We rent cleaning machines to warehouses and factories, and want to add an autonomous floor sweeper that customers can leave to run by itself.
Hired machines get knocked, stored badly and run by people with ten minutes' training.

1. Sweep dry dust, chips and small litter from hard indoor floors, in a strip at least 650 mm wide and at 900 m² an hour, turns and overlaps included.
2. Run 3.5 hours on a charge, on 24 V.
3. Recharge within 2.5 hours at our existing docks. These give 29.2 V and 15 A through two forward-facing contacts, 10 mm wide, 112 and 138 mm above the floor, positive on top. Parking error is up to 30 mm sideways. The machine's own contacts must be dead away from the dock.
4. Hold 20 litres and 10 kg of debris. One person must be able to take it away without tools.
5. Stay within 370 mm high, 850 mm wide and 1,000 mm long, bristles included, to pass under racking and through gaps.
6. Weigh no more than 60 kg empty; two people load it into a van.
7. Climb 5 % ramps fully loaded, and stop within 0.3 m from full speed going down one.
8. See people and racking around it. A stop button, and any touch at the front, must cut motor power without relying on software.
9. Let one person, standing, push it over level floor, also with a flat battery. The hands should be at least 700 mm up.
10. Filter the exhaust air to HEPA grade, and never blow unfiltered air.
11. Let customers change brushes and filters without tools. Our workshop must be able to replace damaged outer parts singly.
12. We expect 400 a year, at no more than €8,000 each, with tooling below €60,000 in all.

## Design

**What the floor and the customer ask**

The machine is 54 kg and carries 10 kg of debris, so I size the drive for 64 kg, or 628 N. A 5 % ramp adds 31 N to the drag. Rough handling adds two cases: a 200 N jerk on the push handle, and 200 N from a hand or a box on whatever stands highest. Running 3.5 hours from a 24 V, 30 Ah battery leaves 720 Wh / 3.5 h = 205 W for everything.

**Brushes do the lifting, air only takes the dust**

A pure vacuum would have to carry chips in its air stream, and 205 W in all doesn't allow that. Two side brushes therefore feed a roller, and the fan only holds the dust back. My estimate is 60 W for the fan, 45 for the roller, 25 for the side brushes, 35 for the wheels, 28 for electronics and 24 for the coils of contactor and brakes. That makes 217 W, 12 too many.

The side brushes stand 388 mm apart and reach 190 mm, so they span 2 × (194 + 190) = 768 mm. Their inner tips nearly meet, so a roller of 354 mm is enough. They tip forward by 3°, so that the front half sweeps. At 120 rpm, 12.5 W each means about 1 N·m, against 2.4 rated.

The roller could throw straight back through a low opening, but then the bin would be full at the height of that opening. I let it throw over itself, under a curved hood, across a bin sill at 124 mm. At 790 rpm its bristle tips move at about 5 m/s. Without drag that carries a chip 5² / (2 × 9.81) = 1.3 m up, and the hood is under 200 mm high. It needs 45 W / 83 rad/s = 0.54 N·m, and the motor gives 1.35 through a 14:44 toothed belt.

**Wheels beside the roller**

The roller sits 46.5 mm ahead of the drive axle, so a pitch of 1° changes its height by only 0.8 mm. That leaves 60 mm between each roller chamber wall and side plate, too little for a geared motor with its wheel outside. Brushless hub motors in 140 mm wheels solve this. At 127 rpm they give 0.93 m/s. On the ramp, 31 N plus some 38 N of rolling and sweeping drag takes 2.4 N·m a wheel, against 5.5 rated.

Each motor has a 6 N·m spring-applied brake. Together they give 12 / 0.07 = 171 N. The loaded machine carries 28 J, so it stops in 0.16 m on the level and 28 / (171 − 31) = 0.20 m down the ramp, plus reaction time.

The fixed axle has a flat, clamped by two M6 screws. At 5 N·m they press with about 8.3 kN, 3.9 mm off the axis at the flat's edge: 32 N·m, twice the motor's peak of 16. One swivel castor carries the front.

**A bin that leaves by the tail**

A bin lifted out through the top would compete with filters and controls for the 370 mm. This one slides out rearwards on two acetal rails, whose ramps lower it onto its own ball castors. Two 35 N magnets hold it against a foam seal that pushes back with about 28 N. The castors clear the floor by 16 mm, the rear pair 230 mm behind the axle. At the foot of a 5 % ramp they sink by 11.5 mm, which leaves 4.5 mm.

Two pleated panels above the bin have 0.37 m² of medium (2 panels × 96 pleat faces × 18 × 108 mm). A plunger switch over each panel blocks the fan unless both are seated.

**A handle that folds but stays up**

Raised to 56°, the grip stands at 266 + 618 × sin 56° = 778 mm. A latch would be one more thing for customers to break. Instead, disc springs squeeze friction washers. Single springs would hold 39 N of forward push, barely more than the 38 N or so of rolling and sweeping drag. Nested in pairs, they give 2 × 0.35 × 3,040 N × 9.5 mm = 20 N·m a side. That holds 40 N·m / 0.512 m = 78 N, and a little more with the handle's own weight. Folding takes 40 N·m / 0.618 m = 65 N at the grip. That is more than the drag, and the machine would roll away, so the stop button is pressed first, which closes the brakes. Pulling back loads steel levers against 12 mm pins. A level 200 N jerk puts 1.6 kN on each pin, 32 mm from the pivot, and 51 N·m on each leg of the tube: 110 MPa, against 235 for its steel.

**Eyes, touch and stop**

A lidar near the top sees all round except behind its guard post, which hides about 24°. A distance sensor on the back of the post looks out there, 45° wide; the computer ignores its lower zones, which see the stop button. A depth camera and a colour camera look forward. The post carries a steel roof against knocks, and this sets the overall height of 333 mm. That roof, rib and post take the 200 N isn't shown; their bending has to be worked out. Safety edges wrap the front corners. A safety relay watches them and both channels of the stop button. It drops the motor contactor and the brakes without the computer.

**What €60,000 of tooling allows**

An injection mould for a hood this size would take most of the tooling allowance. The shell is vacuum-formed from 4 mm ABS, which asks for draft, soft creases and routed openings. The deck cover is formed the same way. The bin is rotationally moulded in HDPE as a closed tank, and its mouth is routed out.

The chassis is laser-cut mild steel, mostly 2 to 3 mm, located by tabs and slots and welded, so it needs no large fixture. Turned and milled parts stay small. Only the wheel caps need an injection mould: their snap bead asks for it, and it is a small one. Motors, drivers, lidar, cameras, battery and castors are bought.

**Power and wiring**

The battery feeds a 50 A fuse, a 40 A main switch and then the contactor. Charging current enters ahead of the switch through an ideal diode, so the strips are dead off the dock and a flat pack still charges. The brass strips are 79 mm long at their outer face, which leaves 35 mm of sideways error with a 10 mm contact. The shell's leads end in two plugs under the nose. The deck cover's leads have a slack loop and one plug.

**Building and servicing**

The order is weldment, handle pivots, roller drive, wheels, seals and bin guides, brush motors, fan, battery and electronics. Then come the shell, the cover and the handle. Filters, roller, brushes and bin go in last, because customers take them out.

Side brushes pull off magnets. The roller pushes back against a 32 N spring and drops out. Filters hang on knurled nuts. As the roller wears, the workshop lowers it in slots by up to 10 mm. Shell, cover, bumpers and caps are separate parts.

**Check against the brief**

The changes called for below aren't in the model yet; all must be settled before release.

1. Strip: met, 768 mm against 650. Pick-up and rate: to be tested. 0.768 m × 0.93 m/s is about 2,570 m²/h, so 900 needs 35 % of that.
2. Run time: missed on the estimate, at 720 Wh / 217 W = 3.3 h. The battery must grow to 217 × 3.5 / 24 = 32 Ah, and the run be tested.
3. Contacts: met, at 112 and 138 mm, with 35 mm of sideways error against 30. Charging: 30 Ah / 15 A = 2 h, or 2.1 h for 32 Ah; the slower end of the charge is to be tested.
4. Removal without tools: met, the magnets hold 70 N at most. 10 kg: to be tested, since the rails support the full bin only to about 8 mm behind its centre of mass, and debris heaped at the tail could tip it. The wear strips under the rear deck then stop its front after 2.5 mm, so its tail sinks by only 2.5 × 154 / 170 = 2.3 mm. Volume: missed for loose dust. The bin encloses about 27 litres, but only some 16 lie below its sill. The sill must rise until 20 do, and the throw over it be tested.
5. Size with the handle folded: met, at 333 high, about 770 wide and 860 long, against 370, 850 and 1,000.
6. Mass: met, 54 kg against 60.
7. Ramp torque and clearance: met. The castor's load uphill, and stopping in 0.20 m plus reaction time: to be tested.
8. Stop button: met. Sight: met. At the tail the 24° behind the post are 2 × 244 × tan 12° = 104 mm wide, and the sensor there sees 2 × 188 × tan 22.5° = 156 mm. Touch: missed over the middle 300 mm or so of the nose, where the charging strips sit, and for things that pass above or below the 14 mm tall safety edges. A sprung bumper over the whole front must trip the safety relay; how it lets the strips dock and the cameras see has to be worked out.
9. Grip height: met, 778 mm against 700. Level pushing: met. The friction holds 78 N and the drag takes some 38, which leaves 40 N to get the full 64 kg moving, at 0.6 m/s². With a flat battery: missed until both brakes' release screws are turned. A spring-return switch at the grip, live only with the handle raised, must feed both brake coils from a small battery that nothing else drains. How the switch's lead passes the pivot has to be worked out. Up a ramp, where the drag is 31 + 38 = 69 N, it must be pulled.
10. Filtering: the fan stands without both HEPA panels. Leakage past gaskets and plenum seams is to be tested.
11. Service: met, though the bumpers are glued and must be cut off the shell.
12. Price and tooling: not costed. The parts, and the tools for shell, cover, bin, caps and roller core, must be priced before release. The formed shell, tabbed sheet steel and bought drives serve both limits.

Other weak spots remain. There is no drop sensor, so dock edges must be fenced off. Sensors at nose and tail must look past the bristles, which would hide an edge, and trip the safety relay; whether the machine stops short of an edge has to be tested. The filters have no shaker and will need frequent cleaning. How soon they clog has to be tested; if within one run, a shaker must be added. A full bin puts 10 kg 195 mm behind the axle, against 7 kg of battery 237 mm ahead of it and 2.4 kg of brush motors 313 mm ahead. The castor's remaining load, especially uphill, must be worked out from all the masses before release, and weighed on the first machine. If it nears zero, ballast must be added at the nose, within the 60 kg, since the sockets there leave the battery no room to move forward.

design.py (build123d, millimetres) builds the pieces and their assembly, and ends with product, the parts list, where each made piece names the folder of its shop programs. Its other words: bodies: what moves as one, the first standing still; joins: how the copies of a body hold; joints: a tree, each at 0 in the pose drawn; holds_by: the pair that keeps a setting, or hand, or load; stops: copies that meet at the end of a range; couples: gears, screws, belts and cables; rolls: how it runs on the floor; springs: their two ends; cables: drawn only; order: each copy with the way it comes from, and how far; show: about six seconds of the product at work; comes_out: pulls right out; along: threaded on before the wire is fixed; bends: pressed aside as the other moves; in_place: wound, tied or threaded where it sits; carries: the load of its use; yearly: how many are made in a year; spec: the ratings, loads, sizes and flows of such a product; turn: leaves its place by turning; aside: pushed off its place meanwhile; drives: what moves each axis. Part 1 of 4:

FILE: design.py
"""Autonomous floor sweeper with two side brushes, a roller, a rear bin and a folding push handle."""
import contextlib
import functools
import itertools
import math

from build123d import *

# x runs from the nose to the tail; the robot's left is -y. Sizes across are given for the right side.

# ---------------------------------------------------------------- shell
WALL, FORM_Z = 4, 9
EDGE_R, CREASE_R, VALLEY_R, SEAT_R = 7, 7.5, 8.5, 11  # the formed sheet takes no tighter creases
RIM_Z, SHOULDER_Z, SKIRT_Z, TAIL_Z, TAIL_X = 108, 254, 17, 192, 463
PILE = 0.7  # inside a tight corner the formed sheet piles up: its radius falls by so much of the wall
DRAFT_RUN = 3  # so much of each side's lean is straight, for draft
LEAN = [(5, -0.23), (60, -0.13), (115, 0.02), (170, 0.29), (225, 0.7), (280, 1.3)]  # height; lean, 0 at the rim and 1 at the shoulder
TOWER = [((28, 61), (32, 59), 12), ((46, 80), (64, 81), 7)]  # half plan at the rim, at the shoulder; corner radius
FLANK = [((46, 98), (64, 100)), ((37, 118), (59, 124)), ((16, 137), (46, 147)), ((1, 162), (35, 168)), ((-4, 192), (31, 191)),
         ((3, 229), (38, 217)), ((22, 259), (53, 237)), ((52, 281), (78, 253)), ((100, 298), (115, 264)), ((178, 309), (182, 274)),
         ((280, 313), (280, 279)), ((400, 313), (400, 280)), ((510, 311), (515, 279)), ((595, 309), (604, 278)), ((642, 306), (651, 275)),
         ((665, 296), (672, 267)), ((684, 271), (687, 249)), ((723, 204), (719, 200)), ((750, 108), (746, 106)), ((759, 0), (755, 0))]
FLANK_CUTS = (4, 9, 13, 17)  # rows of FLANK at which one face ends and the next begins
# across the top at x: height of the crown, half width and height of the crease, height at ROOF_HALF
ROOF = [(-20, 255, 105, 247, 246), (60, 262.5, 113, 255, 254), (140, 267.5, 133, 257.5, 258), (220, 271, 162, 257.5, 258),
        (300, 274, 194, 254.5, 255), (380, 275, 234, 247, 247), (460, 274.5, 278, 237, 232), (540, 271.5, 296, 232.5, 219),
        (620, 267, 298, 233, 219), (700, 262.5, 298, 233, 220), (780, 257, 298, 231, 219)]
ROOF_HALF, CREASE_BLEND, ROOF_MARKS = 360, 8, [60, 120, 181, 192, 200, 208, 219, 288, 360]
LEDGE_HALF, LEDGE_Z, LEDGE_SLOPE, LEDGE_DRAFT, LEDGE_R = 122, 163, 0.42, 0.024, 14
PEAK_HALF, PEAK_Z = 55, 176.5
CHIN = [(86, RIM_Z), (67, 101)]  # the nose's lower edge: y, z
SKIRT_RAMP = (140, 258)  # x at which the rim starts down, and at which it reaches SKIRT_Z
LAMP_X, LAMP_Y, LAMP_Z = 68, 139, 255.5
LAMP_NUT_RISE = 0.06  # the nut rides on the high spots of the formed wall
POD = [(15, 199, 230), (15, 151, 274.8), (15, 142, 275.8), (15, 92, 255.8), (15, 92, 230),
       (130, 151, 271.5), (130, 142, 272.5), (184, 196, 230), (184, 92, 230), (148, 92, 252)]
POD_SCOOP = [(85, 263), (146, 236.5), (184, 263), (184, 300), (85, 300)]
FIN = [(423, 216, 0), (622, 216, 0), (571, 253.5, 8), (543, 241.5, -10), (529, 252, 8)]  # the two ribs above and behind each wheel: x, z, radius at FIN_Y
FIN_Y, FIN_WAY, FIN_INNER, FIN_SLOPE = 280, (20, -68, 17), (213, 269), 29
BADGE = (358, 88, 60, 272.6)  # x, length, width, floor
TOP_SCREWS = [(175, 124, 255), (665, 226, 242)]  # x, y, seat
FLANK_SCREWS = [(283, 311, 41), (487, 290, 207)]  # x, seat, z
HATCH = [(474, 0, 0), (474, 66, 8), (565, 118, 30), (622, 140, 8), (628, 165, 7), (637, 165, 0), (637, 177, 7), (665, 177, 7), (665, 165, 0),
         (692, 165, 8), (726, 100, 30), (738, 0, 0)]  # the opening under the deck cover
DEPTH_Z, DEPTH_WINDOW, DEPTH_BEZEL, DEPTH_EYES = 236, (81, 17), (88, 24), [(20, 12), (7, 6.5), (-1.5, 6.5), (-8.5, 3), (-20, 12)]  # eyes: y, diameter
DEPTH_BODY = (90, 25, 21)
COLOUR_Z, COLOUR_HOLE, LAMP_HOLE, BEZEL_T, BACKING_T, PANE_PLAY = 203, 15, 16.5, 2, 4, 0.2
CONTACT, CONTACT_Z, CONTACT_PITCH, CONTACT_MITRE = (86, 7, 9), (112, 138), 50, 20
CONTACT_TAPS, CONTACT_STUD, CONTACT_HOLE, LUG_T = (5.5, 7), (20, 5), 3.4, 0.8  # tapped and drilled depth; length of an M3 stud, and in the strip
BUMPER_Z, BUMPER_H, BUMPER_OUT, BUMPER_START, BUMPER_END, BUMPER_LEAD = 118, 14, 5.5, (8, 148), (261, 312), 1
LIP_Z, LIP_OUT, LIP_SLOPE, LIP_END = 127.5, 0.6, 27, (10, 3.5)  # the upright band on which each bumper lies: its edge, the slope above it, the run and fall of each end
PORT = (250, 172, 257.2)
SHELL_HOLE, SHELL_WASHER, PILLAR_AF = 8, (12, 5.3, 1.5), 13  # wide holes take up the scatter of shell and weldment, and the shell's growth
SWITCH_Z, SWITCH_HOLE = 212, 25  # the main switch is reached through the tail

# ---------------------------------------------------------------- deck cover
DECK_Z, DECK_FOOT, DECK_WALL, DECK_R = 282, 246, 3, 4
# half plan of its top: x, y, corner radius (negative if hollow), run of the following side for each mm of fall
DECK = [(455, 0, 300, 2.6), (465, 76, 15, 0.65), (612, 140, -4, 0.2), (628, 169, 7, 0.06), (679, 169, -2, 0.55),
        (679, 197, 7, 0.4), (713, 197, 9, 0.05), (741, 107, 300, 0.05), (752, 0, 300, 0)]
BUTTON_X, BUTTON_Y, BUTTON_RISE, BUTTON_HOLE, STOP_X, STOP_HOLE, STOP_TOP = 698, 74, 2.5, 22.5, 718, 16.5, 305
LIDAR_HOLE = [(480, 29.5, 6), (543, 29.5, 6), (546, 11, 0), (577, 11, 5)]
HUB_NOTCH, NOTCH_Y, COVER_SCREW = 12, 171.5, (634.5, 171, 260)

# ---------------------------------------------------------------- bin
BIN_WALL, BIN_R, BIN_Z, BIN_FRONT, BIN_HALF = 3, 6, (19, 190), 430, 262
# its side, from the top down round the wheel and over the guide: x, z, radius (negative if hollow)
BIN_SIDE = [(464.5, 230, 0), (464.5, 124, 14), (483, 92, -50), (483, 60, 8), (578, 60, -9), (596, -10, 0), (380, -10, 0), (380, 230, 0)]
MOUTH_HALF, MOUTH_Z, MOUTH_END = 203, 124, 675  # the sill is level with the top of the roller
GRIP_X, GRIP_Z, GRIP_POCKET, GRIP_PITCH = 722, 135, (150, 56), 96
BIN_MAGNET, BIN_MAGNET_D, BIN_SWITCH = (240, 130), 12, (232, 45)  # y, z
CARRY_X, CARRY_PITCH, CARRY_DROP, CARRY_SINK = 595, 480, 32, 9  # a handle inside the mouth, over the centre of the load
CASTOR_Y, CHANNEL, BALL_H, BIN_DROP = 170, (38, 70), 16, 16  # the castors stand in channels (width at roof and foot), BIN_DROP clear of the floor
BIN_CASTORS = [(x, s * CASTOR_Y) for x in (475, 630) for s in (-1, 1)]
TAIL_RISE = (665, 300)  # behind this x the bottom curves up with this radius, to clear a 7 % ramp or a 10 mm step
KEEL, KEEL_Z, KEEL_TAPER, KEEL_PLAY, GROOVE_Z = (240, 40, 5), 33, 70, 1.5, 62  # the centre guide, and the roof of its groove in the bin
TUNNEL_END, TUNNEL_PLAY = 664, 5  # in the bin's bottom, over the rear half of each rail
GUIDE = [(470, 17), (585, 17), (585, 22), (575, 58, 6), (481, 58, 5), (470, 22)]  # its outer cheek: x, z
GUIDE_Y, GUIDE_T, GUIDE_INNER_Z, GUIDE_SCREWS = 320, 2, 41, [(502, 31), (554, 31)]
RAIL_T, RAIL_HOLE, RAIL_X, RAIL_LOW = 12, 7, 487, 21
RAIL_FLATS, RAIL_RAMP, RAIL_STEP = (505, 606), 50, BIN_DROP + 1  # each rail has two flats that end at these x, and a ramp behind each
WEAR_PAD, WEAR_PAD_AT = (160, 20, 1.5), (512, 252)  # under the rear deck, 2.5 clear of the bin

# ---------------------------------------------------------------- chassis
PLATE, SIDE_Y, CHAMBER_Y, FLOOR_Z, DECK_PLATE_Z, BULKHEAD_X, FRONT_X, SILL_Z = 3, 268, 205, 122, 194, 423.5, 281, 28
SIDE_PLATE = [(160, 118, 3), (190, 104, 20), (266, 52, 20), (274, 21, 4), (572, 21, 4), (572, 41, 4), (545, 41, 20), (500, 54, 20), (458, 54, 8), (458, 194, 8),
              (648, 194, 0), (648, 226, 12), (160, 226, 10)]
FLOOR_STEP = 262  # beside the roller chamber the floor ends here, clear of the belt
CHAMBER_WALL = [(FRONT_X, SILL_Z, 2), (BULKHEAD_X, SILL_Z, 0), (BULKHEAD_X, DECK_PLATE_Z, 0), (330, DECK_PLATE_Z, 0), (316, 171, 20), (287, 134, 8), (236, 134, 4),
                (236, FLOOR_Z + PLATE, 0), (FLOOR_STEP, FLOOR_Z + PLATE, 0), (FLOOR_STEP, FLOOR_Z - 4, 2), (FRONT_X, FLOOR_Z - 16, 8)]
# Tabs and slots place the plates for welding: the middle of each tab along its edge.
TAB, TAB_PLAY, FLOOR_TABS, DECK_TABS, BULKHEAD_TABS, WALL_TAB_X, WALL_TAB_Z = 24, 0.2, (207,), (362, 612), (50, 165), 375, 80
FLOOR_NOSE = [(30, 70, 5), (62, 100, 10), (62, 140, 5), (157, 140, 2.5), (157, 145, 2.5)]
FLOOR_ARM = [(45, 145, 25), (45, 240, 35), (140, SIDE_Y, 20)]
ARM_BEND_X = 150
REAR_DECK = [(330, SIDE_Y, 0), (655, SIDE_Y, 15), (706, 200, 40), (732, 100, 40)]
HOOD_T, HOOD_R, HOOD_FLAT_X, DEFLECTOR, DEFLECTOR_ANGLE, DEFLECTOR_HALF = 1.5, 110, 410, 36, 25, 195
BULKHEAD_T, BULKHEAD_SILL = 2, MOUTH_Z - 4
SKIRT_T, SKIRT_SPAN, SKIRT_SCREW_Z, SKIRT_SCREWS, SIDE_SKIRT_SCREWS = 3, (3, 44), 37, (-165, -55, 55, 165), (303, 407)
SLIT, SLIT_PITCH, SLITS = 3, 27, 14
SEAL_Y, SEAL_T, FRONT_SEAL_T = (207, 221), 6, 6.4
CASTOR_X, CASTOR_H, CASTOR_PLATE, CASTOR_HOLES, CASTOR_TRAIL, CASTOR_R = 226, 70, 56, 42, 18, 25
BATTERY, BATTERY_X = (150, 270, 115), 163
BRIDGE_X, BRIDGE_T, BRIDGE_FEET, PAD_T = (158, 204), 3, [(x, y) for x in (168, 194) for y in (-149, 149)], 3
NOSE_X, NOSE_T, NOSE_FEET = 60, 2, [(45, -58), (45, 58)]
SOCKET_X, SOCKET_Y, SOCKET_HOLE, SOCKET_L, PLUG_L = 75, 26, 16.5, 11, 20  # the shell's leads plug in under the nose
# drivers, router and power module are reached by lifting the shell, not through the deck cover
DRIVER_X, DRIVER_Z, DRIVER_HOLES = 207, 175, [(x, z) for x in (-33, 33) for z in (-33, 33)]

# ---------------------------------------------------------------- wheels
AXLE_X, WHEEL_R, ARCH_R, WHEEL_Y, TYRE_W, CAP_R, CAP_H = 400, 70, 79, 275, 42, 65, 13
AXLE_D, AXLE_FLAT, BLOCK, BLOCK_HOLES, CLAMP_PITCH, CLAMP_T = 16, 7, (42, 42, 20), [(x, z) for x in (-13, 13) for z in (17, 29)], 28, 10
CLAMP_HOLE = 6.6
BLOCK_LOW, BLOCK_TAPS = 0.5 - AXLE_FLAT, (15.5, 17)  # the clamp bears on the axle's flat, not on the block; tapped and drilled depth

# ---------------------------------------------------------------- side brushes
BRUSH_X, BRUSH_Y, BRUSH_TILT, BRUSH_R = 87, 194, 3, 190
TIP_Z = -108.4  # all tufts are drawn as the floor bends those in front; unbent they reach 10 lower, so that the front half sweeps
DISC_R, DISC_TOP, TUFTS, TUFT_D, TUFT_ROOT, TUFT_ANGLE, TUFT_DEPTH = 87, -13, 42, 7, (80.5, -26.5), 50, 9
DISC_LOW, HUB_PLAY, KEEPER, KEEPER_PCD, KEEPER_PILOT, MAGNET = -34, 0.3, (70, 25, 3), 57, 2.5, (8, 3)
GEARMOTOR_PCD, GEARMOTOR_PILOT, HUB_D, HUB_TOP, HUB_HEX, HUB_END, HUB_MAGNETS, SHAFT_FLAT = 42, 28, 46, -4, 20, -28, 34, 5.5

# ---------------------------------------------------------------- roller and belt
ROLLER_X, ROLLER_Z = 353.5, 61  # its bristles are drawn as the floor bends them; unbent they reach a radius of 64
ROLLER_DROP, CARRIER_T, CARRIER_SCREW_RUN = 10, 4, 78  # as the bristles wear, both ends are let down in slots; motor, belt and guard go with the drive end
CORE_HALF, PLUG_T, PLUG_D, CORE_D, CORE_BORE, STRIPS, PORT_R = 177, 10, 54, 50, 30, 6, 20
BEARING, SHOULDER_BORE, CLIP_GROOVE = (12, 28, 8), 24, (6, 0.8)  # a 6001 bearing, and a DIN 6799 clip
HOUSING_D, HOUSING_FLANGE, HOUSING_PCD, FLANGE_T, DOG_AF, DOG_PLAY, DOG_L = 36, 60, 49, 4, 14, 0.2, 9
BELT_ANGLE, BELT_CENTRES, BELT_Y, BELT_W, PULLEY_TEETH, BELT_PITCH = 122, 145.5, 226, 9, (44, 14), 5  # HTD 440-5M
MOTOR_PCD, MOTOR_PILOT, PULLEY_SCREW_Z, PLUG_SPIGOT, PLUG_SINK = 46, 22, 17, 5, 8
MOTOR_SLACK, MOTOR_TAKE_UP = 8, 2  # the motor slides in to let the belt over the flanges, and out to tension it
GUARD_Y, GUARD_POSTS, GUARD_R, GUARD_DEPTH = 242, (55, 104), (38.5, 17), 23
STRIP_BACK, STRIP_NECK, STRIP_SEAT, SHAFT_D, SHAFT_END = (4.5, 6), 3.4, 17.5, 12, 240
SPRING_D, SPRING_WIRE, SPRING_FITTED, SPRING_FREE, SPRING_COILS = 19, 1.5, 35, 53, 5.5  # 1.75 N/mm: 32 N as fitted, 47 N as the roller leaves its hexagon
PLUNGER_D, PLUNGER_L, PLUNGER_TAIL, PLUNGER_TRAVEL, PLUNGER_LAND = 20, 26, 8, 19, 2

# ---------------------------------------------------------------- air path
PLENUM, PLENUM_T, PLENUM_Z = (335, 690, 150), 2, 227
FILTER_PLEATS = 48
FILTER, FILTER_X, FILTER_Y, FILTER_FLANGE, FILTER_STUDS, FRAME_T = (164, 124, 18), 557.5, 77.5, (228, 148, 4), 208, 1.5
FAN_X, FAN_INLET, FAN_EARS, FAN_GAP, FILTER_SENSOR, SENSOR_BARREL = 398, 56, 66, 2.5, 490, 11

# ---------------------------------------------------------------- lidar and controller
LIDAR_X, LIDAR_Z, LIDAR_HOLES, TOP_Z = 516, 262, 40, 333
GUARD_ROOF, LIDAR_POST = [(482, 27.5, 10), (538, 27.5, 9), (544, 8, 4), (573, 8, 2)], (554, 20, 12)
ROOF_T, ROOF_RIB = 2, (54, 7, 6)  # the rib under the roof
REAR_SENSOR, REAR_SENSOR_Z = (16, 14, 8), 322  # on the back of the post, where the lidar is blind
POST_WALL, STAND_X, STAND_HALF, STAND_FEET = 1.5, (486, 567), 30, [(x, y) for x in (500, 552) for y in (-41, 41)]
BOX_X, BOX_HALF, BOX_TOP, BOX_T = (570, 678), 112, 274, 1.5
BOX_FOOT, BOX_FEET = 125, [(x, y) for x in (586, 662) for y in (-119.5, 119.5)]
BOARD, BOARD_R, BOARD_X, BOARD_Z, BOARD_HOLES = (94, 204, 1.6), 3, 624, 235, [(x, y) for x in (-41, 41) for y in (-96, 0, 96)]
GROMMET_Y, GROMMET_Z, GROMMET_HOLE = (80, 50), 250, 22
PLUGS_AT = {"CAN": (-28, 86), "Contactor": (-28, 72), "Stop": (-10, 86), "Lamps": (-10, 72), "Handle": (8, 86), "Service": (8, 72),
            "Supply": (-28, -86), "Dock": (-28, -72), "Left brake": (-10, -86), "Fan": (-10, -72), "Filters": (8, -86), "Battery": (8, -72),
            "Right brake": (24, 86), "Bin": (26, 10), "Start": (26, -10), "Computer": (30, 72)}  # on the board
COMPUTER_HOLES = [(x, y) for x in (-35, 35) for y in (-55, 55)]
EAR_T, LOOM_CLAMP = 3, (20, 50, 11)
# units with two ears: x, y, length, width, height, thread
UNITS = {"Contactor": (198, 196, 48, 44, 55, 4), "Main fuse": (198, -178, 48, 24, 24, 4), "Charge diode": (198, -218, 48, 30, 36, 4),
         "Router": (530, 200, 96, 72, 24, 3), "Power module": (530, -200, 96, 60, 24, 3), "Handle sensor": (181, 104, 16, 14, 6, 3),
         "Safety relay": (400, 202, 96, 60, 24, 3), "Main switch": (722, 0, 52, 48, 28, 3)}
CROSSWISE = ("Main switch",)  # its length lies across the robot

# ---------------------------------------------------------------- handle
PIVOT_X, PIVOT_Z, RAISED, FOLDED = 651, 266, 56, 1  # degrees above the level, to the rear and to the front
HANDLE_LEG, HANDLE_BENDS, TUBE_D, TUBE_WALL, TUBE_START = [(0, 186), (55, 186), (618, 74)], (60, 33), 20, 2, 6  # from the pivot, half width
GRIP_D, GRIP_L, EYE_D, EYE_END = 26, 93, 22, 201
# Each pivot: a shaft that the eye turns by a tongue, in a bushed hub. Under the cover it carries a stop lever, and disc springs that squeeze a friction
# washer onto each end of the hub: 2 faces x 0.35 x 3040 N x 9.5 mm = 20 N m a side, so the raised handle takes a level push of 82 N, and folds with 65 N.
BRACKET_Y, BRACKET_T, EYE_Y, EYE_BORE, EYE_SEAT, TONGUE, TONGUE_PLAY = 155, 8, 170.5, 15, 14, (9, 6), 0.05  # tongue: width, height
HUB_Y, HUB_L, HUB_COLLAR, BUSH, FRICTION_T, TONGUE_TAPS = 153.5, 13, (24, 2), (14, 16, 12), 1, (15, 18)
LEVER_T, LEVER_AF, LEVER_ANGLE, LEVER_L, LEVER_FLANK, STOP_RUN, STOP_PIN = 10, 12, -112, 37, 6, 32, (12, 20)  # the pin meets the lever's flank STOP_RUN from the axis
DISC_SPRING, DISC_SPRINGS, PIVOT_THREAD, PIVOT_END = (20, 10.2, 1.15), 4, 10, 125.5  # two nested pairs of DIN 2093 A20, drawn flat as fitted; the control lid passes the shaft's end
BRACKET_HALF, BRACKET_FOOT, BRACKET_TOP, COVER_MAGNET, COVER_MAGNET_X = 22, 36, 275, (8, 4), 16
CLIP_X, CLIP_SEAT, CLIP_W = 104, 259, 18
SENSOR_MAGNET, MAGNET_SINK = (10, 5), 1.4  # the magnet that tells that the handle is folded

SHAFT_GRIP, METAL_GRIP, BUSH_GRIP, PLASTIC_GRIP = 0.01, 0.02, 0.04, 0.09  # interference of press fits, on the diameter
SIDES = (1, -1)
UP, DOWN, FORE, AFT = (0, 0, 1), (0, 0, -1), (-1, 0, 0), (1, 0, 0)
BASE = (Align.CENTER, Align.CENTER, Align.MIN)


# ================================================================ drawing aids
def polar(radius, degrees, x=0, y=0):
    return x + radius * math.cos(math.radians(degrees)), y + radius * math.sin(math.radians(degrees))


def at(x, y, z, way=UP):
    """A place whose z points that way."""
    return Plane((x, y, z), z_dir=way).location


def side(s, x, y, z, way=1, x_dir=UP):
    """A place on side s whose z points outward (way = 1) or inward."""
    return Plane((x, s * y, z), x_dir=x_dir, z_dir=(0, s * way, 0)).location


def mirrored(half):
    """A whole outline from its right half."""
    return [*half, *((c[0], -c[1], *c[2:]) for c in half[::-1] if c[1])]


def rounded(corners, z=0):
    """A face from corners (x, y) or (x, y, radius)."""
    radii = [c[2] if len(c) > 2 else 0 for c in corners]
    spots = [Vector(c[0], c[1], z) for c in corners]
    turns = []
    for k, (p, r) in enumerate(zip(spots, radii)):
        back, on = (spots[k - 1] - p).normalized(), (spots[(k + 1) % len(spots)] - p).normalized()
        half = math.radians(back.get_angle(on)) / 2
        leg = r / math.tan(half)
        turns.append((p + back * leg, p + (back + on).normalized() * (r / math.sin(half) - r) if r else p, p + on * leg))
    edges = []
    for k, (start, mid, end) in enumerate(turns):
        if radii[k]:
            edges.append(Edge.make_three_point_arc(start, mid, end))
        if (turns[(k + 1) % len(turns)][0] - end).length > 1e-6:
            edges.append(Edge.make_line(end, turns[(k + 1) % len(turns)][0]))
    face = Face(Wire(edges))
    return face if face.normal_at().Z > 0 else -face


def oblong(length, width, radius, z=0):
    return rounded([(x * length / 2, y * width / 2, radius) for x, y in ((-1, -1), (1, -1), (1, 1), (-1, 1))], z)


def shifted(corners, moves):
    """A polygon, drawn anticlockwise, with each side moved outward by its own amount."""
    spots = [Vector(c[0], c[1]) for c in corners]
    normals = [(b - a).normalized().cross(Vector(UP)) for a, b in zip(spots, spots[1:] + spots[:1])]
    out = []
    for k, p in enumerate(spots):
        (m, n), (u, v) = (normals[k - 1], normals[k]), (moves[k - 1], moves[k])
        det = m.X * n.Y - m.Y * n.X
        out.append((p.X + (u * n.Y - v * m.Y) / det, p.Y + (v * m.X - u * n.X) / det))
    return out


def folded(line, t):
    """The section of a bent sheet that lies to the left of the line. A corner's inner radius is t, or its third number."""
    spots = [Vector(c[0], c[1]) for c in line]
    ways = [(b - a).normalized() for a, b in zip(spots, spots[1:])]
    near, far = [], []
    for c, p, a, b in zip(line, spots, ways[:1] + ways, ways + ways[-1:]):
        turn, r = a.cross(b).Z, c[2] if len(c) > 2 else t
        q = p + Vector(UP).cross(a + b) * (t / (1 + a.dot(b)))
        near.append((p.X, p.Y, r + t * (turn > 0) if turn else 0))
        far.append((q.X, q.Y, r + t * (turn < 0) if turn else 0))
    return rounded(near + far[::-1])


def hat(half, foot, low, top, t):
    """The section of a hat: half width outside, half width over the feet, underside of the feet, top."""
    return folded([(-foot, low), (t - half, low), (t - half, top - t), (half - t, top - t), (half - t, low), (foot, low)], t)


def both_sides(solid):
    return [solid, solid.mirror(Plane.XZ)]


def sharp(solid):
    """The edges at which two faces meet at an angle."""
    pairs = [(e, [f for f in solid.faces() if e in f.edges()]) for e in solid.edges()]
    return [e for e, fs in pairs if len(fs) == 2 and fs[0].normal_at(e @ 0.5).get_angle(fs[1].normal_at(e @ 0.5)) > 20]


def turned(profile):
    """A solid of revolution about z, from corners (radius, z)."""
    with BuildPart() as p:
        with BuildSketch(Plane.XZ):
            add(rounded(profile))
        revolve(axis=Axis.Z)
    return p.part


def ring(outer, inner, height):
    return turned([(inner / 2, 0), (outer / 2, 0), (outer / 2, height), (inner / 2, height)])


def punch(d, spots):
    """Round holes in the sketch that is being drawn."""
    with Locations(*spots):
        Circle(d / 2, mode=Mode.SUBTRACT)


def tabs(spots, length, width):
    """Tabs on the sketch that is being drawn."""
    with Locations(*spots):
        Rectangle(length, width)


def slots(spots, length, width):
    """What takes such tabs."""
    with Locations(*spots):
        Rectangle(length + TAB_PLAY, width + TAB_PLAY, mode=Mode.SUBTRACT)


def let_down(d, spots):
    """Upright slots in the sketch that is being drawn, for what goes down with the roller."""
    with Locations(*around(spots, 0, -ROLLER_DROP / 2)):
        SlotCenterToCenter(ROLLER_DROP, d, rotation=90, mode=Mode.SUBTRACT)


def drill(d, places, depth=PLATE):
    """Holes in the part that is being built, down the -z of each place."""
    add(bores([(place, d, depth) for place in places]), mode=Mode.SUBTRACT)


def slab(x, y, z):
    """A block between two values of each of x, y and z."""
    return Solid.make_box(*(b - a for a, b in (x, y, z)), Plane((x[0], y[0], z[0])))


def around(spots, x, y):
    return [(x + u, y + v) for u, v in spots]


def on_level(spots, z, way=UP):
    return [at(x, y, z, way) for x, y in spots]


def bores(holes):
    """Cutters for holes (place, diameter, depth), from just above each place down its -z."""
    return [Solid.make_cylinder(d / 2, depth + 1, Plane.XY.offset(-depth)).moved(place) for place, d, depth in holes]


# ---------------------------------------------------------------- places that several pieces share
ARM_Z = FLOOR_Z - (ARM_BEND_X - BRUSH_X) * math.tan(math.radians(BRUSH_TILT))
BRUSH = {s: Location((BRUSH_X, s * BRUSH_Y, ARM_Z), (0, -BRUSH_TILT, 0)) for s in SIDES}
GEARMOTOR_HOLES = [polar(GEARMOTOR_PCD / 2, 45 + 90 * k) for k in range(4)]
MOTOR_X, MOTOR_Z = polar(BELT_CENTRES, BELT_ANGLE, ROLLER_X, ROLLER_Z)
MOTOR_HOLES = [polar(MOTOR_PCD / 2, 45 + 90 * k) for k in range(4)]
HOUSING_HOLES = [(0, k * HOUSING_PCD / 2) for k in (-1, 1)]  # up, across
CARRIER_SCREW = polar(CARRIER_SCREW_RUN, BELT_ANGLE, ROLLER_X, ROLLER_Z)
CARRIER_HOLES = [*((ROLLER_X + across, ROLLER_Z + up) for up, across in HOUSING_HOLES), CARRIER_SCREW]
GUARD_HOLES = [polar(run, BELT_ANGLE, ROLLER_X, ROLLER_Z) for run in GUARD_POSTS]
FAN_HOLES = [polar(FAN_EARS, 120 * k) for k in range(3)]
STUD_HOLES = [(FILTER_X + k * FILTER_STUDS / 2, s * FILTER_Y) for s in SIDES for k in (-1, 1)]
CASTOR_SCREWS = [(x * CASTOR_HOLES / 2, y * CASTOR_HOLES / 2) for x in (-1, 1) for y in (-1, 1)]
LIDAR_SCREWS = [(x * LIDAR_HOLES / 2, y * LIDAR_HOLES / 2) for x in (-1, 1) for y in (-1, 1)]
CAMERA_HOLES = [(-22, DEPTH_Z), (22, DEPTH_Z), (-10, COLOUR_Z), (10, COLOUR_Z)]
FLOOR_TOP, DECK_PLATE_TOP = FLOOR_Z + PLATE, DECK_PLATE_Z + PLATE
BRIDGE_TOP = FLOOR_TOP + BATTERY[2] + PAD_T + BRIDGE_T
PLENUM_NUTS = [*((FAN_X + x, y) for x, y in FAN_HOLES), *STAND_FEET, *BOX_FEET]
HANDLE = Location((PIVOT_X, 0, PIVOT_Z), (0, -RAISED, 0))
ROLLER = side(1, ROLLER_X, 0, ROLLER_Z, x_dir=AFT)
FLANGE_Y, PULLEY_Y, CHAMBER_OUT, CARRIER_OUT = CHAMBER_Y - FLANGE_T, BELT_Y - 7, CHAMBER_Y + PLATE, CHAMBER_Y + PLATE + CARRIER_T
RAIL_Y, LEDGE_LOW, CHANNEL_Z = SIDE_Y + PLATE + GUIDE_T, BIN_SIDE[3][1], BIN_DROP + BALL_H
LEVER_Y, GROOVE_DEPTH = HUB_Y - FRICTION_T - LEVER_T, TONGUE[1] + 0.3
HEX_Z = (LEVER_Y + 1 - EYE_Y, HUB_Y - FRICTION_T / 2 - EYE_Y)  # the lever's seat on the pivot shaft
STOP_AT = polar(-LEVER_FLANK - STOP_PIN[0] / 2, LEVER_ANGLE + 90, *polar(STOP_RUN, LEVER_ANGLE))  # x and z from the handle's axis
PLUG_HOLES = [polar(PORT_R, 30 + 120 * k) for k in range(3)]
TOWER_DRAFT = (TOWER[0][1][0] - TOWER[0][0][0]) / (SHOULDER_Z - RIM_Z)


def ears(name):
    x, y, length, *_, size = UNITS[name]
    return [polar(k * (length / 2 + 2 * size - 1), 90 * (name in CROSSWISE), x, y) for k in (-1, 1)]


def on_tower(y, z):
    return Plane((TOWER[0][0][0] + TOWER_DRAFT * (z - RIM_Z), y, z), x_dir=(0, 1, 0), z_dir=(-1, 0, TOWER_DRAFT)).location


def on_ledge(y, z):
    return Plane((LEDGE_DRAFT * (z - RIM_Z), y, z), x_dir=(0, 1, 0), z_dir=(-1, 0, LEDGE_DRAFT)).location


def folded_leg(x):
    """Where the right leg of the folded handle passes x."""
    (a, ya), (b, yb) = HANDLE_LEG[1:]
    run = PIVOT_X - x
    return Vector(x, min(ya + (yb - ya) * (run - a) / (b - a), ya), PIVOT_Z + run * math.tan(math.radians(FOLDED)))


FLOOR_UNITS, DECK_UNITS = ("Contactor", "Main fuse", "Charge diode"), ("Router", "Power module", "Safety relay", "Main switch")
FLOOR_EARS, DECK_EARS = ([hole for name in names for hole in ears(name)] for names in (FLOOR_UNITS, DECK_UNITS))
SOCKET_HOLES = [(SOCKET_X, s * SOCKET_Y) for s in SIDES]
GROMMETS = [at(BOX_X[0], y, GROMMET_Z, FORE) for y in (0, *(s * y for y in GROMMET_Y for s in SIDES))]
CARRY_HOLES = [at(CARRY_X, s * CARRY_PITCH / 2, BIN_Z[1]) for s in SIDES]
KEEPER_HOLES = [polar(KEEPER_PCD / 2, 120 * k) for k in range(3)]
HANDLE_MAGNET = Pos(PIVOT_X - UNITS["Handle sensor"][0], folded_leg(UNITS["Handle sensor"][0]).Y, TUBE_D / 2)
CLIP_Y = folded_leg(CLIP_X).Y
CLIP_TURN = math.degrees(math.atan2(HANDLE_LEG[1][1] - HANDLE_LEG[2][1], HANDLE_LEG[2][0] - HANDLE_LEG[1][0]))
CONTACT_SCREWS = [on_ledge(s * CONTACT_PITCH / 2, z) for z in CONTACT_Z for s in SIDES]
PORT_PLACE = at(*PORT, (0.015, 0, 1))
MAGNET_SPOTS, SET_SCREW_Z = [polar(HUB_MAGNETS / 2, 60 + 120 * k) for k in range(3)], (HUB_TOP + DISC_TOP) / 2
TUFT_HOLES = [Rot(0, 0, 360 * k / TUFTS) * Location((TUFT_ROOT[0], 0, TUFT_ROOT[1]), (0, 180 - TUFT_ANGLE, 0)) * Rot(0, 0, 180) for k in range(TUFTS)]
CLAMP_HOLES = [at(k * CLAMP_PITCH / 2, BLOCK_LOW, BLOCK[2] / 2, (0, -1, 0)) for k in (-1, 1)]
STRIP_HOLES = on_level([(s * CONTACT_PITCH / 2, 0) for s in SIDES], 0, DOWN)
PLUNGER_FACE = CORE_HALF + PLUG_T - FLANGE_Y
CLIP_Z = PLUNGER_FACE + PLUNGER_L + SPRING_FITTED + 4


# ================================================================ the skin; t is the depth inside it
def blended(solid, edges, radius):
    """A fillet on free-form edges, at the radius nearest to the one asked for that closes."""
    for step in (0, 0.05, -0.05, 0.1, -0.1, 0.2, -0.2, 0.3, -0.3):
        with contextlib.suppress(ValueError):
            return solid.fillet(radius + step, edges)
    raise ValueError(f"no blend of R{radius}")


def hull_ring(level, t):
    """The plan outline at one level of LEAN."""
    z, lean = LEAN[level]
    (z0, lean0), (z1, lean1) = LEAN[max(level - 1, 0)], LEAN[min(level + 1, len(LEAN) - 1)]
    rate, straight = (lean1 - lean0) / (z1 - z0), (z - RIM_Z) / (SHOULDER_Z - RIM_Z)
    rows = [(Vector(*a, z), Vector(*b) - Vector(*a)) for a, b in FLANK]
    rows += [(Vector(a.X, -a.Y, z), Vector(d.X, -d.Y)) for a, d in rows[-2::-1]]
    marks = [0]
    for (a, _), (b, _) in zip(rows, rows[1:]):
        marks.append(marks[-1] + (b - a).length)
    through = lambda spots, marks: Edge.make_spline(spots, [Vector(0, 1), Vector(0, 1)], parameters=marks, scale=False)
    spots = [a + d * lean + d.normalized() * DRAFT_RUN * (straight - lean) for a, d in rows]
    line = through(spots, marks)
    if t:  # the inside, through each row and a point between each two
        marks, leans = ([v for a, b in zip(row, row[1:]) for v in (a, (a + b) / 2)] + row[-1:] for row in (marks, [d for _, d in rows]))
        spots = [Vector(line.geom_adaptor().Value(mark)) for mark in marks]
        inward = [line.tangent_at(p).cross(Vector(UP)) for p in spots]
        spots = [p + n * t * math.hypot(1, rate * n.dot(d)) for p, n, d in zip(spots, inward, leans)]
        line, spots = through(spots, marks), spots[::2]
    front, root = (Vector(*a, z) + (Vector(*b) - Vector(*a)) * k for (a, b, _), k in zip(TOWER, (straight, lean)))
    mitre = t * math.tan(math.atan2(root.X - front.X, root.Y - front.Y) / 2)
    front, root = front + Vector(t, -mitre), Vector(spots[0].X, root.Y - mitre, z)
    flip = lambda p: Vector(p.X, -p.Y, z)
    with BuildLine() as tower:
        FilletPolyline(spots[-1], flip(root), flip(front), front, root, spots[0], radius=[TOWER[1][2] + t, TOWER[0][2] - t, TOWER[0][2] - t, TOWER[1][2] + t])
    cuts = [0, *FLANK_CUTS, *(len(spots) - 1 - k for k in FLANK_CUTS[::-1]), len(spots) - 1]
    return Wire([*tower.edges(), *(line.trim(spots[a], spots[b]) for a, b in zip(cuts, cuts[1:]))])


@functools.cache
def hull(t=0):
    """The leaning sides that shell and bin share."""
    return Solid.make_loft([hull_ring(level, t) for level in range(len(LEAN))])


def roof_section(x, crown, crease, crease_z, edge_z, t):
    """Across the top at x: the crowned hood, a soft crease, and the level top of a lobe."""
    arch = lambda y: crown - (crown - crease_z) * (y / crease) ** 2
    level = lambda y: crease_z + (edge_z - crease_z) * (y - crease) / (ROOF_HALF - crease)
    turn = (level(crease + 1) - arch(crease + 1)) * CREASE_BLEND / 6
    half = [(y, arch(y)) for y in (0.3 * crease, 0.6 * crease, crease - 2.4 * CREASE_BLEND, crease - CREASE_BLEND)] + [(crease, crease_z + turn)]
    half += [(y, level(y)) for y in (crease + CREASE_BLEND, crease + 2.4 * CREASE_BLEND, (crease + ROOF_HALF) / 2 + CREASE_BLEND, ROOF_HALF)]
    spots = [Vector(x, y, z - 1.015 * t) for y, z in [*((-y, z) for y, z in half[::-1]), (0, crown), *half]]
    with BuildLine() as line:
        add(Edge.make_spline(spots, parameters=[*(-m for m in ROOF_MARKS[::-1]), 0, *ROOF_MARKS]))
        Polyline(spots[-1], (x, ROOF_HALF, 0), (x, -ROOF_HALF, 0), spots[0])
    return line.wire()


@functools.cache
def roof(t=0):
    return Solid.make_loft([roof_section(*row, t) for row in ROOF])


def pod(t):
    """The faceted hood over the right lamp, drawn on past the front."""
    with BuildPart() as p:
        ConvexPolyhedron(POD)
        if t:
            offset(amount=-t, kind=Kind.INTERSECTION)
        fillet([e for e in sharp(p.solid()) if e.bounding_box().max.Z > LAMP_Z + 6 and e.bounding_box().max.X > LAMP_X], CREASE_R - t)
    return p.solid()


def pod_scoop(t):
    """The notch in front of it."""
    corners = [(*c, r) for c, r in zip(shifted(POD_SCOOP, [0.86 * t] * len(POD_SCOOP)), (0, 12 + 0.86 * t, 0, 0, 0))]
    with BuildPart() as p:
        extrude(Plane.YZ.offset(LAMP_X + t) * rounded(corners), 70, dir=(-6, 0, -1))
        fillet([e for e in p.edges().group_by(Axis.X)[-1] if e.center().Z < LAMP_Z + 6], CREASE_R + t)
    return p.solid()


def fin(t):
    """The ribs on the right shoulder, drawn on past the flank."""
    corners = [(*c, abs(r) - math.copysign(t, r) if r else 0) for c, (_, _, r) in zip(shifted(FIN, [0, *[-1.03 * t] * (len(FIN) - 1)]), FIN)]
    way = Vector(FIN_WAY)
    with BuildPart() as p:
        extrude((Plane.XZ.offset(-FIN_Y) * rounded(corners)).translate(-0.4 * way), 2.3 * way.length, dir=way)
        split(bisect_by=Plane((0, *FIN_INNER), z_dir=(0, *polar(1, 90 + FIN_SLOPE))).offset(-t), keep=Keep.BOTTOM)
        fillet([e for e in sharp(p.solid()) if e.bounding_box().max.Z > 250 and e.center().Y < FIN_Y - 30], CREASE_R - t)
    return p.solid()


def trunk(t):
    """The hull under its roof, with the lamp hoods and ribs; every crease is soft, as a formed sheet wants it."""
    sides = hull(t).shell()
    on_hull = lambda edge: all(sides.distance_to(edge @ u) < 0.05 for u in (0.2, 0.5, 0.8))
    body = (hull(t) & roof(t).fuse(*both_sides(fin(t)), *both_sides(pod(t)))).solid()
    top = max((f for f in body.faces() if f.bounding_box().min.Z > TAIL_Z), key=lambda f: f.area)
    body = body.fillet(VALLEY_R + t, [e for e in top.edges() if not on_hull(e)])
    body = body.fillet(EDGE_R - t, [e for e in body.edges() if e.bounding_box().min.Z > TAIL_Z and on_hull(e)])
    scoop = pod_scoop(t)
    notched = body.cut(scoop).solid()
    return blended(notched, new_edges(body, scoop, combined=notched), EDGE_R - t)


def ledge(t):
    """The lower nose, with its small gable."""
    fall, rise = t * math.hypot(1, LEDGE_SLOPE), (PEAK_Z - LEDGE_Z) / PEAK_HALF
    with BuildPart() as top:
        with BuildSketch(Plane.XZ.offset(-200)):
            add(rounded([(-10, 0), (90, 0), *((x, LEDGE_Z + x * LEDGE_SLOPE - fall) for x in (90, -10))]))
        extrude(amount=400)
        with BuildSketch(Plane.YZ.offset(-10)):
            add(rounded([(0, PEAK_Z + 1 - t * 1.03, 24 - t), *((y, PEAK_Z + 1 - 100 * rise - t * 1.03) for y in (-100, 100))]))
        extrude(amount=70, dir=(1, 0, -0.08))
        fillet([e for e in sharp(top.solid()) if -9 < e.center().X < 50 and abs(e.center().Y) < PEAK_HALF and e.center().Z > LEDGE_Z - 10], SEAT_R + t)
    plan = [(0, LEDGE_HALF), (0, -LEDGE_HALF), (85, -LEDGE_HALF - 44), (85, LEDGE_HALF + 44)]
    with BuildPart() as p:
        loft([rounded(shifted(plan, [LEDGE_DRAFT * (RIM_Z - z) - t] * 4), z) for z in (LEAN[0][0] + 1, 215)])
        add(top.part, mode=Mode.INTERSECT)
        fillet([e for e in p.edges() if e.bounding_box().min.Z > 150 and abs(e.center().Y) > 100], LEDGE_R - t)
        fillet(p.faces().sort_by(Axis.X)[0].edges().sort_by(Axis.Z)[1:], EDGE_R - t)
    return p.solid()


def dish(floor_r, t, depth=14, slope=36, blend=6):
    """A cutter for a round seat with sloping sides, its floor on z = 0."""
    r = floor_r + (blend + t) * math.tan(math.radians(slope / 2))
    cone = Solid.make_cone(r, r + depth / math.tan(math.radians(slope)), depth, Plane.XY.offset(-t))
    return cone.fillet(blend + t, cone.edges().group_by(Axis.Z)[0])


def trough(length, width, t, slope=34, depth=14, blend=SEAT_R):
    """A cutter for an oblong recess with sloping sides, its floor on z = 0."""
    grow, run = 2 * (blend + t) * math.tan(math.radians(slope / 2)), 2 * depth / math.tan(math.radians(slope))
    r = min(width / 2 - 0.4, 7) + grow / 2
    block = Solid.extrude_taper(-oblong(length + grow + run, width + grow + run, r + run / 2, depth - t), (0, 0, -depth), 90 - slope)
    return block.fillet(blend + t, block.edges().group_by(Axis.Z)[0])


def recesses(t):
    """What is formed into the right half: the handle's channel, seats for clip and screws, the badge."""
    a, b = folded_leg(CLIP_X + 16), folded_leg(600)
    way = (b - a).normalized()
    channel = Plane((a + b) / 2 - Vector(0, 0, TUBE_D / 2 + 0.8), x_dir=way, z_dir=way.cross(Vector(UP)).cross(way)).location
    x, length, width, floor = BADGE
    return [channel * trough((b - a).length, 2, t), Pos(CLIP_X, CLIP_Y, CLIP_SEAT) * dish(9.5, t, 8, 30, VALLEY_R),
            *(Pos(*seat) * dish(SHELL_WASHER[0] / 2, t, blend=SEAT_R) for seat in TOP_SCREWS), *(side(1, x, y, z + 68) * trough(150, 12, t) for x, y, z in FLANK_SCREWS),
            Pos(x, 0, floor) * Rot(0, -0.7, 0) * trough(length, width, t, 25)]


@functools.cache
def bumper_path():
    """The line of the right bumper on the hull."""
    wire = hull().split(Plane.XY.offset(BUMPER_Z), Keep.BOTTOM).faces().sort_by(Axis.Z)[-1].outer_wire()
    guide = Edge.make_spline([Vector(*p, BUMPER_Z) for p in (BUMPER_START, *(a for a, _ in FLANK[3:10]), BUMPER_END)])
    return Edge.make_spline([wire.closest_points(guide @ (k / 16))[0] for k in range(17)])


def bumper_planes():
    """Across that line, with x outward, y up and z along it."""
    path = bumper_path()
    outward = [Vector(UP).cross(path % (k / 16)) for k in range(17)]
    return [Plane(path @ (k / 16), x_dir=way, z_dir=way.cross(Vector(UP))) for k, way in enumerate(outward)]


def lip(t):
    """The band behind the right bumper; its ends run out into the hull."""
    edge, planes, (run, fall) = (LIP_OUT, LIP_Z - BUMPER_Z), bumper_planes(), LIP_END
    foot, top = polar(28, -89, *edge), polar(18, 90 + LIP_SLOPE, *edge)
    corners = shifted([(-14, foot[1]), foot, edge, top, (-14, top[1])], [0, -t, -t, 0, 0])
    section = rounded([(*p, r) for p, r in zip(corners, (0, 0, CREASE_R - t, 0, 0))])
    with BuildPart() as p:
        loft([plane * section for plane in planes])
        add([Solid.extrude(plane * section, plane.z_dir * k * run - plane.x_dir * fall) for plane, k in ((planes[0], -1), (planes[-1], 1))])
    return p.solid()

@functools.cache
def skin(t=0):
    """The right half of the shell's outer form, or with t = WALL of the room inside it."""
    body, nose = trunk(t), ledge(t)
    whole = body.fuse(nose)
    seam = [e for e in new_edges(body, nose, combined=whole) if e.bounding_box().max.Z > 20]
    with BuildPart() as p:
        add(blended(whole.solid(), seam, VALLEY_R + t), clean=False)
        add(Solid.make_box(900, 400, 400, Plane((-50, 0, FORM_Z))), clean=False, mode=Mode.INTERSECT)
        add(recesses(t), clean=False, mode=Mode.SUBTRACT)
        add(lip(t), clean=False)
    return p.solid()


def closed(half, *rooms):
    """The whole of a right half, hollow and open below if a room is given."""
    faces, rims = [], []
    for solid in (half, *rooms):
        flat = lambda axis, level: [f for f in solid.faces().filter_by(axis) if abs(f.center().dot(axis.direction) - level) < 0.01]
        (middle,), (bottom,) = flat(Axis.Y, 0), flat(Axis.Z, FORM_Z)
        own = [f for f in solid.faces() if f not in (middle, bottom)]
        rim = [e for e in bottom.edges() if e not in middle.edges()]
        faces += own + [f.mirror(Plane.XZ) for f in own]
        rims.append(Wire(rim + [e.mirror(Plane.XZ) for e in rim]))
    return Solid(Shell([*faces, Face(rims[0], rims[1:])]))


def skirt_cut():
    """Seen from the side: what is routed off the shell."""
    with BuildSketch() as s:
        add(rounded([(-20, 0), (790, 0), (790, TAIL_Z), (TAIL_X, TAIL_Z), (TAIL_X, WHEEL_R), (AXLE_X - ARCH_R, WHEEL_R), (AXLE_X - ARCH_R, SKIRT_Z),
                     (SKIRT_RAMP[1], SKIRT_Z), (SKIRT_RAMP[0], RIM_Z, 25), (100, RIM_Z), (100, CHIN[1][1]), (-20, CHIN[1][1])]))
        with Locations((AXLE_X, WHEEL_R)):
            Circle(ARCH_R)
    return s.face()


def lobe_cut():
    """Seen from the front: what is routed off under the right lobe, beside the chin."""
    (y0, z0), (y1, z1) = CHIN
    return rounded([(2 * y1 - y0, 2 * z1 - z0), (340, 2 * z1 - z0), (340, z0), (y0, z0, 25)])


def shell_holes():
    """(place, diameter, depth) of every drilled hole."""
    lead = bumper_planes()[BUMPER_LEAD]
    x, y, z = lead.from_local_coords((LIP_OUT, 0, 0))
    holes = [(on_tower(0, COLOUR_Z), COLOUR_HOLE, 6), (at(FLANK[-1][0][0], 0, SWITCH_Z, AFT), SWITCH_HOLE, 9)]
    holes += [*((place, CONTACT_HOLE, 6) for place in CONTACT_SCREWS), (PORT_PLACE, 6, 6)]
    for s in SIDES:
        holes += [(at(LAMP_X, s * LAMP_Y, LAMP_Z, FORE), LAMP_HOLE, 6), (at(CLIP_X, s * CLIP_Y, CLIP_SEAT), 4.5, 6), (at(x, s * y, z, (lead.x_dir.X, s * lead.x_dir.Y, 0)), 6, 7)]
        holes += [(at(x, s * y, z), SHELL_HOLE, 6) for x, y, z in TOP_SCREWS] + [(side(s, *seat), SHELL_HOLE, 6) for seat in FLANK_SCREWS]
    return holes


def depth_opening(play=0):
    with BuildSketch() as s:
        SlotOverall(*(size - play for size in DEPTH_WINDOW))
    return s.face()


def make_shell():
    with BuildPart() as p:
        add(closed(skin(), skin(WALL)), clean=False)
        extrude(Plane.XZ.offset(-340) * skirt_cut(), 680, clean=False, mode=Mode.SUBTRACT)
        lobes = both_sides(Solid.extrude(Plane.YZ.offset(-20) * lobe_cut(), (125, 0, 0)))
        hatch = Solid.extrude(rounded(mirrored(HATCH), 235), (0, 0, 60))
        window = on_tower(0, DEPTH_Z) * Pos(0, 0, 1) * Solid.extrude(depth_opening(), (0, 0, -WALL - 3))
        add([*lobes, hatch, window, *bores(shell_holes())], clean=False, mode=Mode.SUBTRACT)
    return p.part


def deck_plan(fall, t):
    half = DECK[::-1]
    corners = [*half, *((x, -y, r, k) for x, y, r, k in DECK[1:-1])]
    runs = [k for *_, k in half[1:]] + [k for *_, k in DECK[:-1]]
    spots = shifted(corners, [k * fall - t * math.hypot(1, k) for k in runs])
    return [(*p, abs(c[2]) - math.copysign(t, c[2])) for p, c in zip(spots, corners)]


@functools.cache
def deck(t=0):
    """The raised rear deck, with a low pad on each side."""
    with BuildPart() as p:
        loft([rounded(deck_plan(DECK_Z - z, t), z) for z in (DECK_FOOT, DECK_Z - t)], ruled=True)
        fillet(p.edges().group_by(Axis.Z)[-1], DECK_R - PILE * t)
        add([at(BUTTON_X, s * BUTTON_Y, DECK_Z + BUTTON_RISE, DOWN) * dish(14, -t, 6, 25) for s in SIDES])
    return p.solid()


def deck_holes():
    return [(at(BUTTON_X, -BUTTON_Y, DECK_Z + BUTTON_RISE), BUTTON_HOLE, 6), (at(STOP_X, 0, DECK_Z), STOP_HOLE, 6), *((side(s, *COVER_SCREW), 3.2, 7) for s in SIDES)]


def make_deck_cover():
    with BuildPart() as p:
        add(deck())
        add(deck(DECK_WALL), mode=Mode.SUBTRACT)
        add(roof(), mode=Mode.SUBTRACT)
        extrude(rounded(mirrored(LIDAR_HOLE), DECK_Z - 10), 20, mode=Mode.SUBTRACT)
        with BuildSketch(Plane.XZ):  # notches, so that it lifts off over the handle's pivots
            with Locations((PIVOT_X, PIVOT_Z - 15)):
                SlotCenterToCenter(30, 2 * HUB_NOTCH, rotation=90)
        extrude(amount=NOTCH_Y + 2, both=True, mode=Mode.SUBTRACT)
        add(bores(deck_holes()), mode=Mode.SUBTRACT)
    return p.part


def bin_notch(t):
    """What the wheel, the side plate and the guide take from the bin's right side."""
    corners = BIN_SIDE[::-1]
    corners = [(*p, abs(r) - math.copysign(t, r) if r else 0) for p, (_, _, r) in zip(shifted(corners, [t] * len(corners)), corners)]
    with BuildPart() as p:
        extrude(Plane.XZ.offset(t - BIN_HALF) * rounded(corners), -90)
        fillet([e for e in p.edges().group_by(Axis.Y)[0] if e.center().X > 450], 2 + t)
    return p.solid()


def grip_pocket(t):
    with BuildPart() as p:
        extrude(Plane.YZ.offset(GRIP_X - t) * Pos(0, GRIP_Z) * oblong(GRIP_POCKET[0] + 2 * t, GRIP_POCKET[1] + 2 * t, 14 + t), 60, taper=-3)
        fillet(p.edges().group_by(Axis.X)[0], 6 + t)
    return p.solid()


def bin_underside(t):
    """What lies under the bin: the groove for the centre guide and the castors' channels, which also stiffen its bottom."""
    low, groove, (roof_half, foot_half) = BIN_Z[0], KEEL[1] / 2 + KEEL_PLAY, (width / 2 for width in CHANNEL)
    half = [(350, -20, 0), (350, low, 0), (CASTOR_Y + foot_half, low, -10), (CASTOR_Y + roof_half, CHANNEL_Z, 7), (CASTOR_Y - roof_half, CHANNEL_Z, 7),
            (CASTOR_Y - foot_half, low, -10), (groove, low, -8), (groove, GROOVE_Z, 6)]
    corners = [*half, *((-y, z, r) for y, z, r in half[::-1])]
    section = rounded([(*p, abs(r) + math.copysign(t, r) if r else 0) for p, (_, _, r) in zip(shifted(corners, [t] * len(corners)), corners)])
    start, radius = TAIL_RISE
    with BuildPart() as p:
        extrude(Plane.YZ.offset(start) * section, BIN_FRONT - 20 - start)
        revolve(Plane.YZ.offset(start) * section, Axis((start, 0, low + radius), (0, -1, 0)), 28)
    return p.solid()


def bin_tunnel(t):
    """In the bin's bottom on the right: its roof rests on the rail's rear flat."""
    near, far, end = RAIL_Y - TUNNEL_PLAY - t, RAIL_Y + RAIL_T + TUNNEL_PLAY + t, TUNNEL_END + t
    with BuildPart() as p:
        extrude(rounded([(RAIL_X, near), (end, near, 8 + t), (end, far, 8 + t), (RAIL_X, far)]), LEDGE_LOW - RAIL_STEP + t)
        fillet(p.edges().group_by(Axis.Z)[-1].sort_by(Axis.X)[1:], 3 + t)
    return p.solid()


@functools.cache
def bin_body(t=0):
    with BuildPart() as p:
        add(hull(t))
        add(slab((BIN_FRONT + t, 800), (-340, 340), (BIN_Z[0] - 5, BIN_Z[1] - t)), mode=Mode.INTERSECT)
        add([bin_underside(t), *both_sides(bin_notch(t)), grip_pocket(t)], mode=Mode.SUBTRACT)
        fillet(sharp(p.solid()), BIN_R - t)
        add(both_sides(bin_tunnel(t)), mode=Mode.SUBTRACT)
        if not t:
            fillet(sharp(p.solid()), BIN_WALL)
    return p.solid()


def bin_holes():
    return [*((at(x, y, CHANNEL_Z, DOWN), 6.6, 5) for x, y in BIN_CASTORS), *((at(BIN_FRONT, s * BIN_MAGNET[0], BIN_MAGNET[1], FORE), 4.5, 5) for s in SIDES),
            *((at(GRIP_X, s * GRIP_PITCH / 2, GRIP_Z, AFT), 4.5, 5) for s in SIDES)]


def mouth():
    """In plan: the opening that runs from the bin's front over its top."""
    return rounded(mirrored([(BIN_FRONT - 20, MOUTH_HALF), (MOUTH_END, MOUTH_HALF, 12)]), MOUTH_Z)


def make_bin():
    with BuildPart() as p:
        add(bin_body(), clean=False)
        add([bin_body(BIN_WALL), Solid.extrude(mouth(), (0, 0, 120)), *bores(bin_holes())], clean=False, mode=Mode.SUBTRACT)
        sink = turned([(0, 1), (CARRY_SINK / 2 + 1, 1), (2.25, 2.25 - CARRY_SINK / 2), (2.25, -2 * BIN_WALL), (0, -2 * BIN_WALL)])
        add([place * sink for place in CARRY_HOLES], clean=False, mode=Mode.SUBTRACT)
    return p.part


def make_right_bumper():
    back, half = LIP_OUT - 0.1, BUMPER_H / 2
    section = rounded([(back, -half), (BUMPER_OUT, -half, 4), (BUMPER_OUT, half, 4), (back, half)])
    with BuildPart() as p:
        loft([plane * section for plane in bumper_planes()])
    return p.part


def make_left_bumper():
    return make_right_bumper().mirror(Plane.XZ)


# ================================================================ fittings on the skin
def make_depth_bezel():
    with BuildPart() as p:
        with BuildSketch():
            SlotOverall(*DEPTH_BEZEL)
            SlotOverall(*DEPTH_WINDOW, mode=Mode.SUBTRACT)
        extrude(amount=BEZEL_T)
    return p.part


def make_depth_window():
    """One pane, which leaves the camera its whole field of view."""
    with BuildPart() as p:
        extrude(depth_opening(PANE_PLAY), WALL)
    return p.part


def make_camera_window():
    with BuildPart() as p:
        Cylinder((COLOUR_HOLE - PANE_PLAY) / 2, WALL, align=BASE)
    return p.part


def make_charging_strip():
    (length, width, height), run = CONTACT, CONTACT[2] * math.tan(math.radians(CONTACT_MITRE))
    with BuildPart() as p:
        with BuildSketch(Plane.XZ):
            Trapezoid(length, height, math.degrees(math.atan2(height, run)), align=(Align.CENTER, Align.MIN))
        extrude(amount=width / 2, both=True)
        drill(3, STRIP_HOLES, CONTACT_TAPS[0])  # M3
        drill(2.5, STRIP_HOLES, CONTACT_TAPS[1])
    return p.part


def make_strip_backing():
    """Behind the nose: it stiffens the shell under the dock's push."""
    rise = (CONTACT_Z[1] - CONTACT_Z[0]) * math.hypot(1, LEDGE_DRAFT)
    with BuildPart() as p:
        with BuildSketch():
            RectangleRounded(CONTACT[0], rise + 14, 5)
            with GridLocations(CONTACT_PITCH, rise, 2, 2):
                Circle(CONTACT_HOLE / 2, mode=Mode.SUBTRACT)
        extrude(amount=BACKING_T)
    return p.part


def make_wheel_cap():
    """It snaps over the rim of the hub motor; z runs outward from the tyre's inner face."""
    low, top = TYRE_W + 0.3, TYRE_W + CAP_H
    with BuildPart() as p:
        with BuildSketch(Plane.XZ):
            add(rounded([(0, top), (CAP_R - 11, top - 0.8, 6), (CAP_R - 0.2, low + 6.6, 2), (CAP_R, low), (CAP_R - 2.2, low), (CAP_R - 2.8, low + 1.2),
                         (CAP_R - 2.4, low + 2.2, 1), (CAP_R - 2.4, low + 5, 0.6), (CAP_R - 3.4, low + 5), (CAP_R - 11.6, top - 3.1, 4), (0, top - 2.3)]))
        revolve(axis=Axis.Z)
    return p.part


# ================================================================ chassis: one weldment
def make_side_plate():
    """Drawn in x and z; the same for both sides."""
    with BuildPart() as p:
        with BuildSketch():
            add(rounded(SIDE_PLATE))
            punch(AXLE_D + 1, [(AXLE_X, WHEEL_R)])
            punch(5.5, around(BLOCK_HOLES, AXLE_X, WHEEL_R))
            punch(4.5, around(DRIVER_HOLES, DRIVER_X, DRIVER_Z))
            punch(5, [*GUIDE_SCREWS, *((x, z) for x, _, z in FLANK_SCREWS)])  # for clinch studs
            let_down(14, [(ROLLER_X, ROLLER_Z), *GUARD_HOLES])  # ways for the plunger's tail and for a driver
            punch(56, [(MOTOR_X, MOTOR_Z)])
            slots([*((x, FLOOR_Z + PLATE / 2) for x in FLOOR_TABS), *((x, DECK_PLATE_Z + PLATE / 2) for x in DECK_TABS)], TAB, PLATE)
            slots([(BULKHEAD_X + BULKHEAD_T / 2, z) for z in BULKHEAD_TABS], BULKHEAD_T, TAB)
        extrude(amount=PLATE)
    return p.part
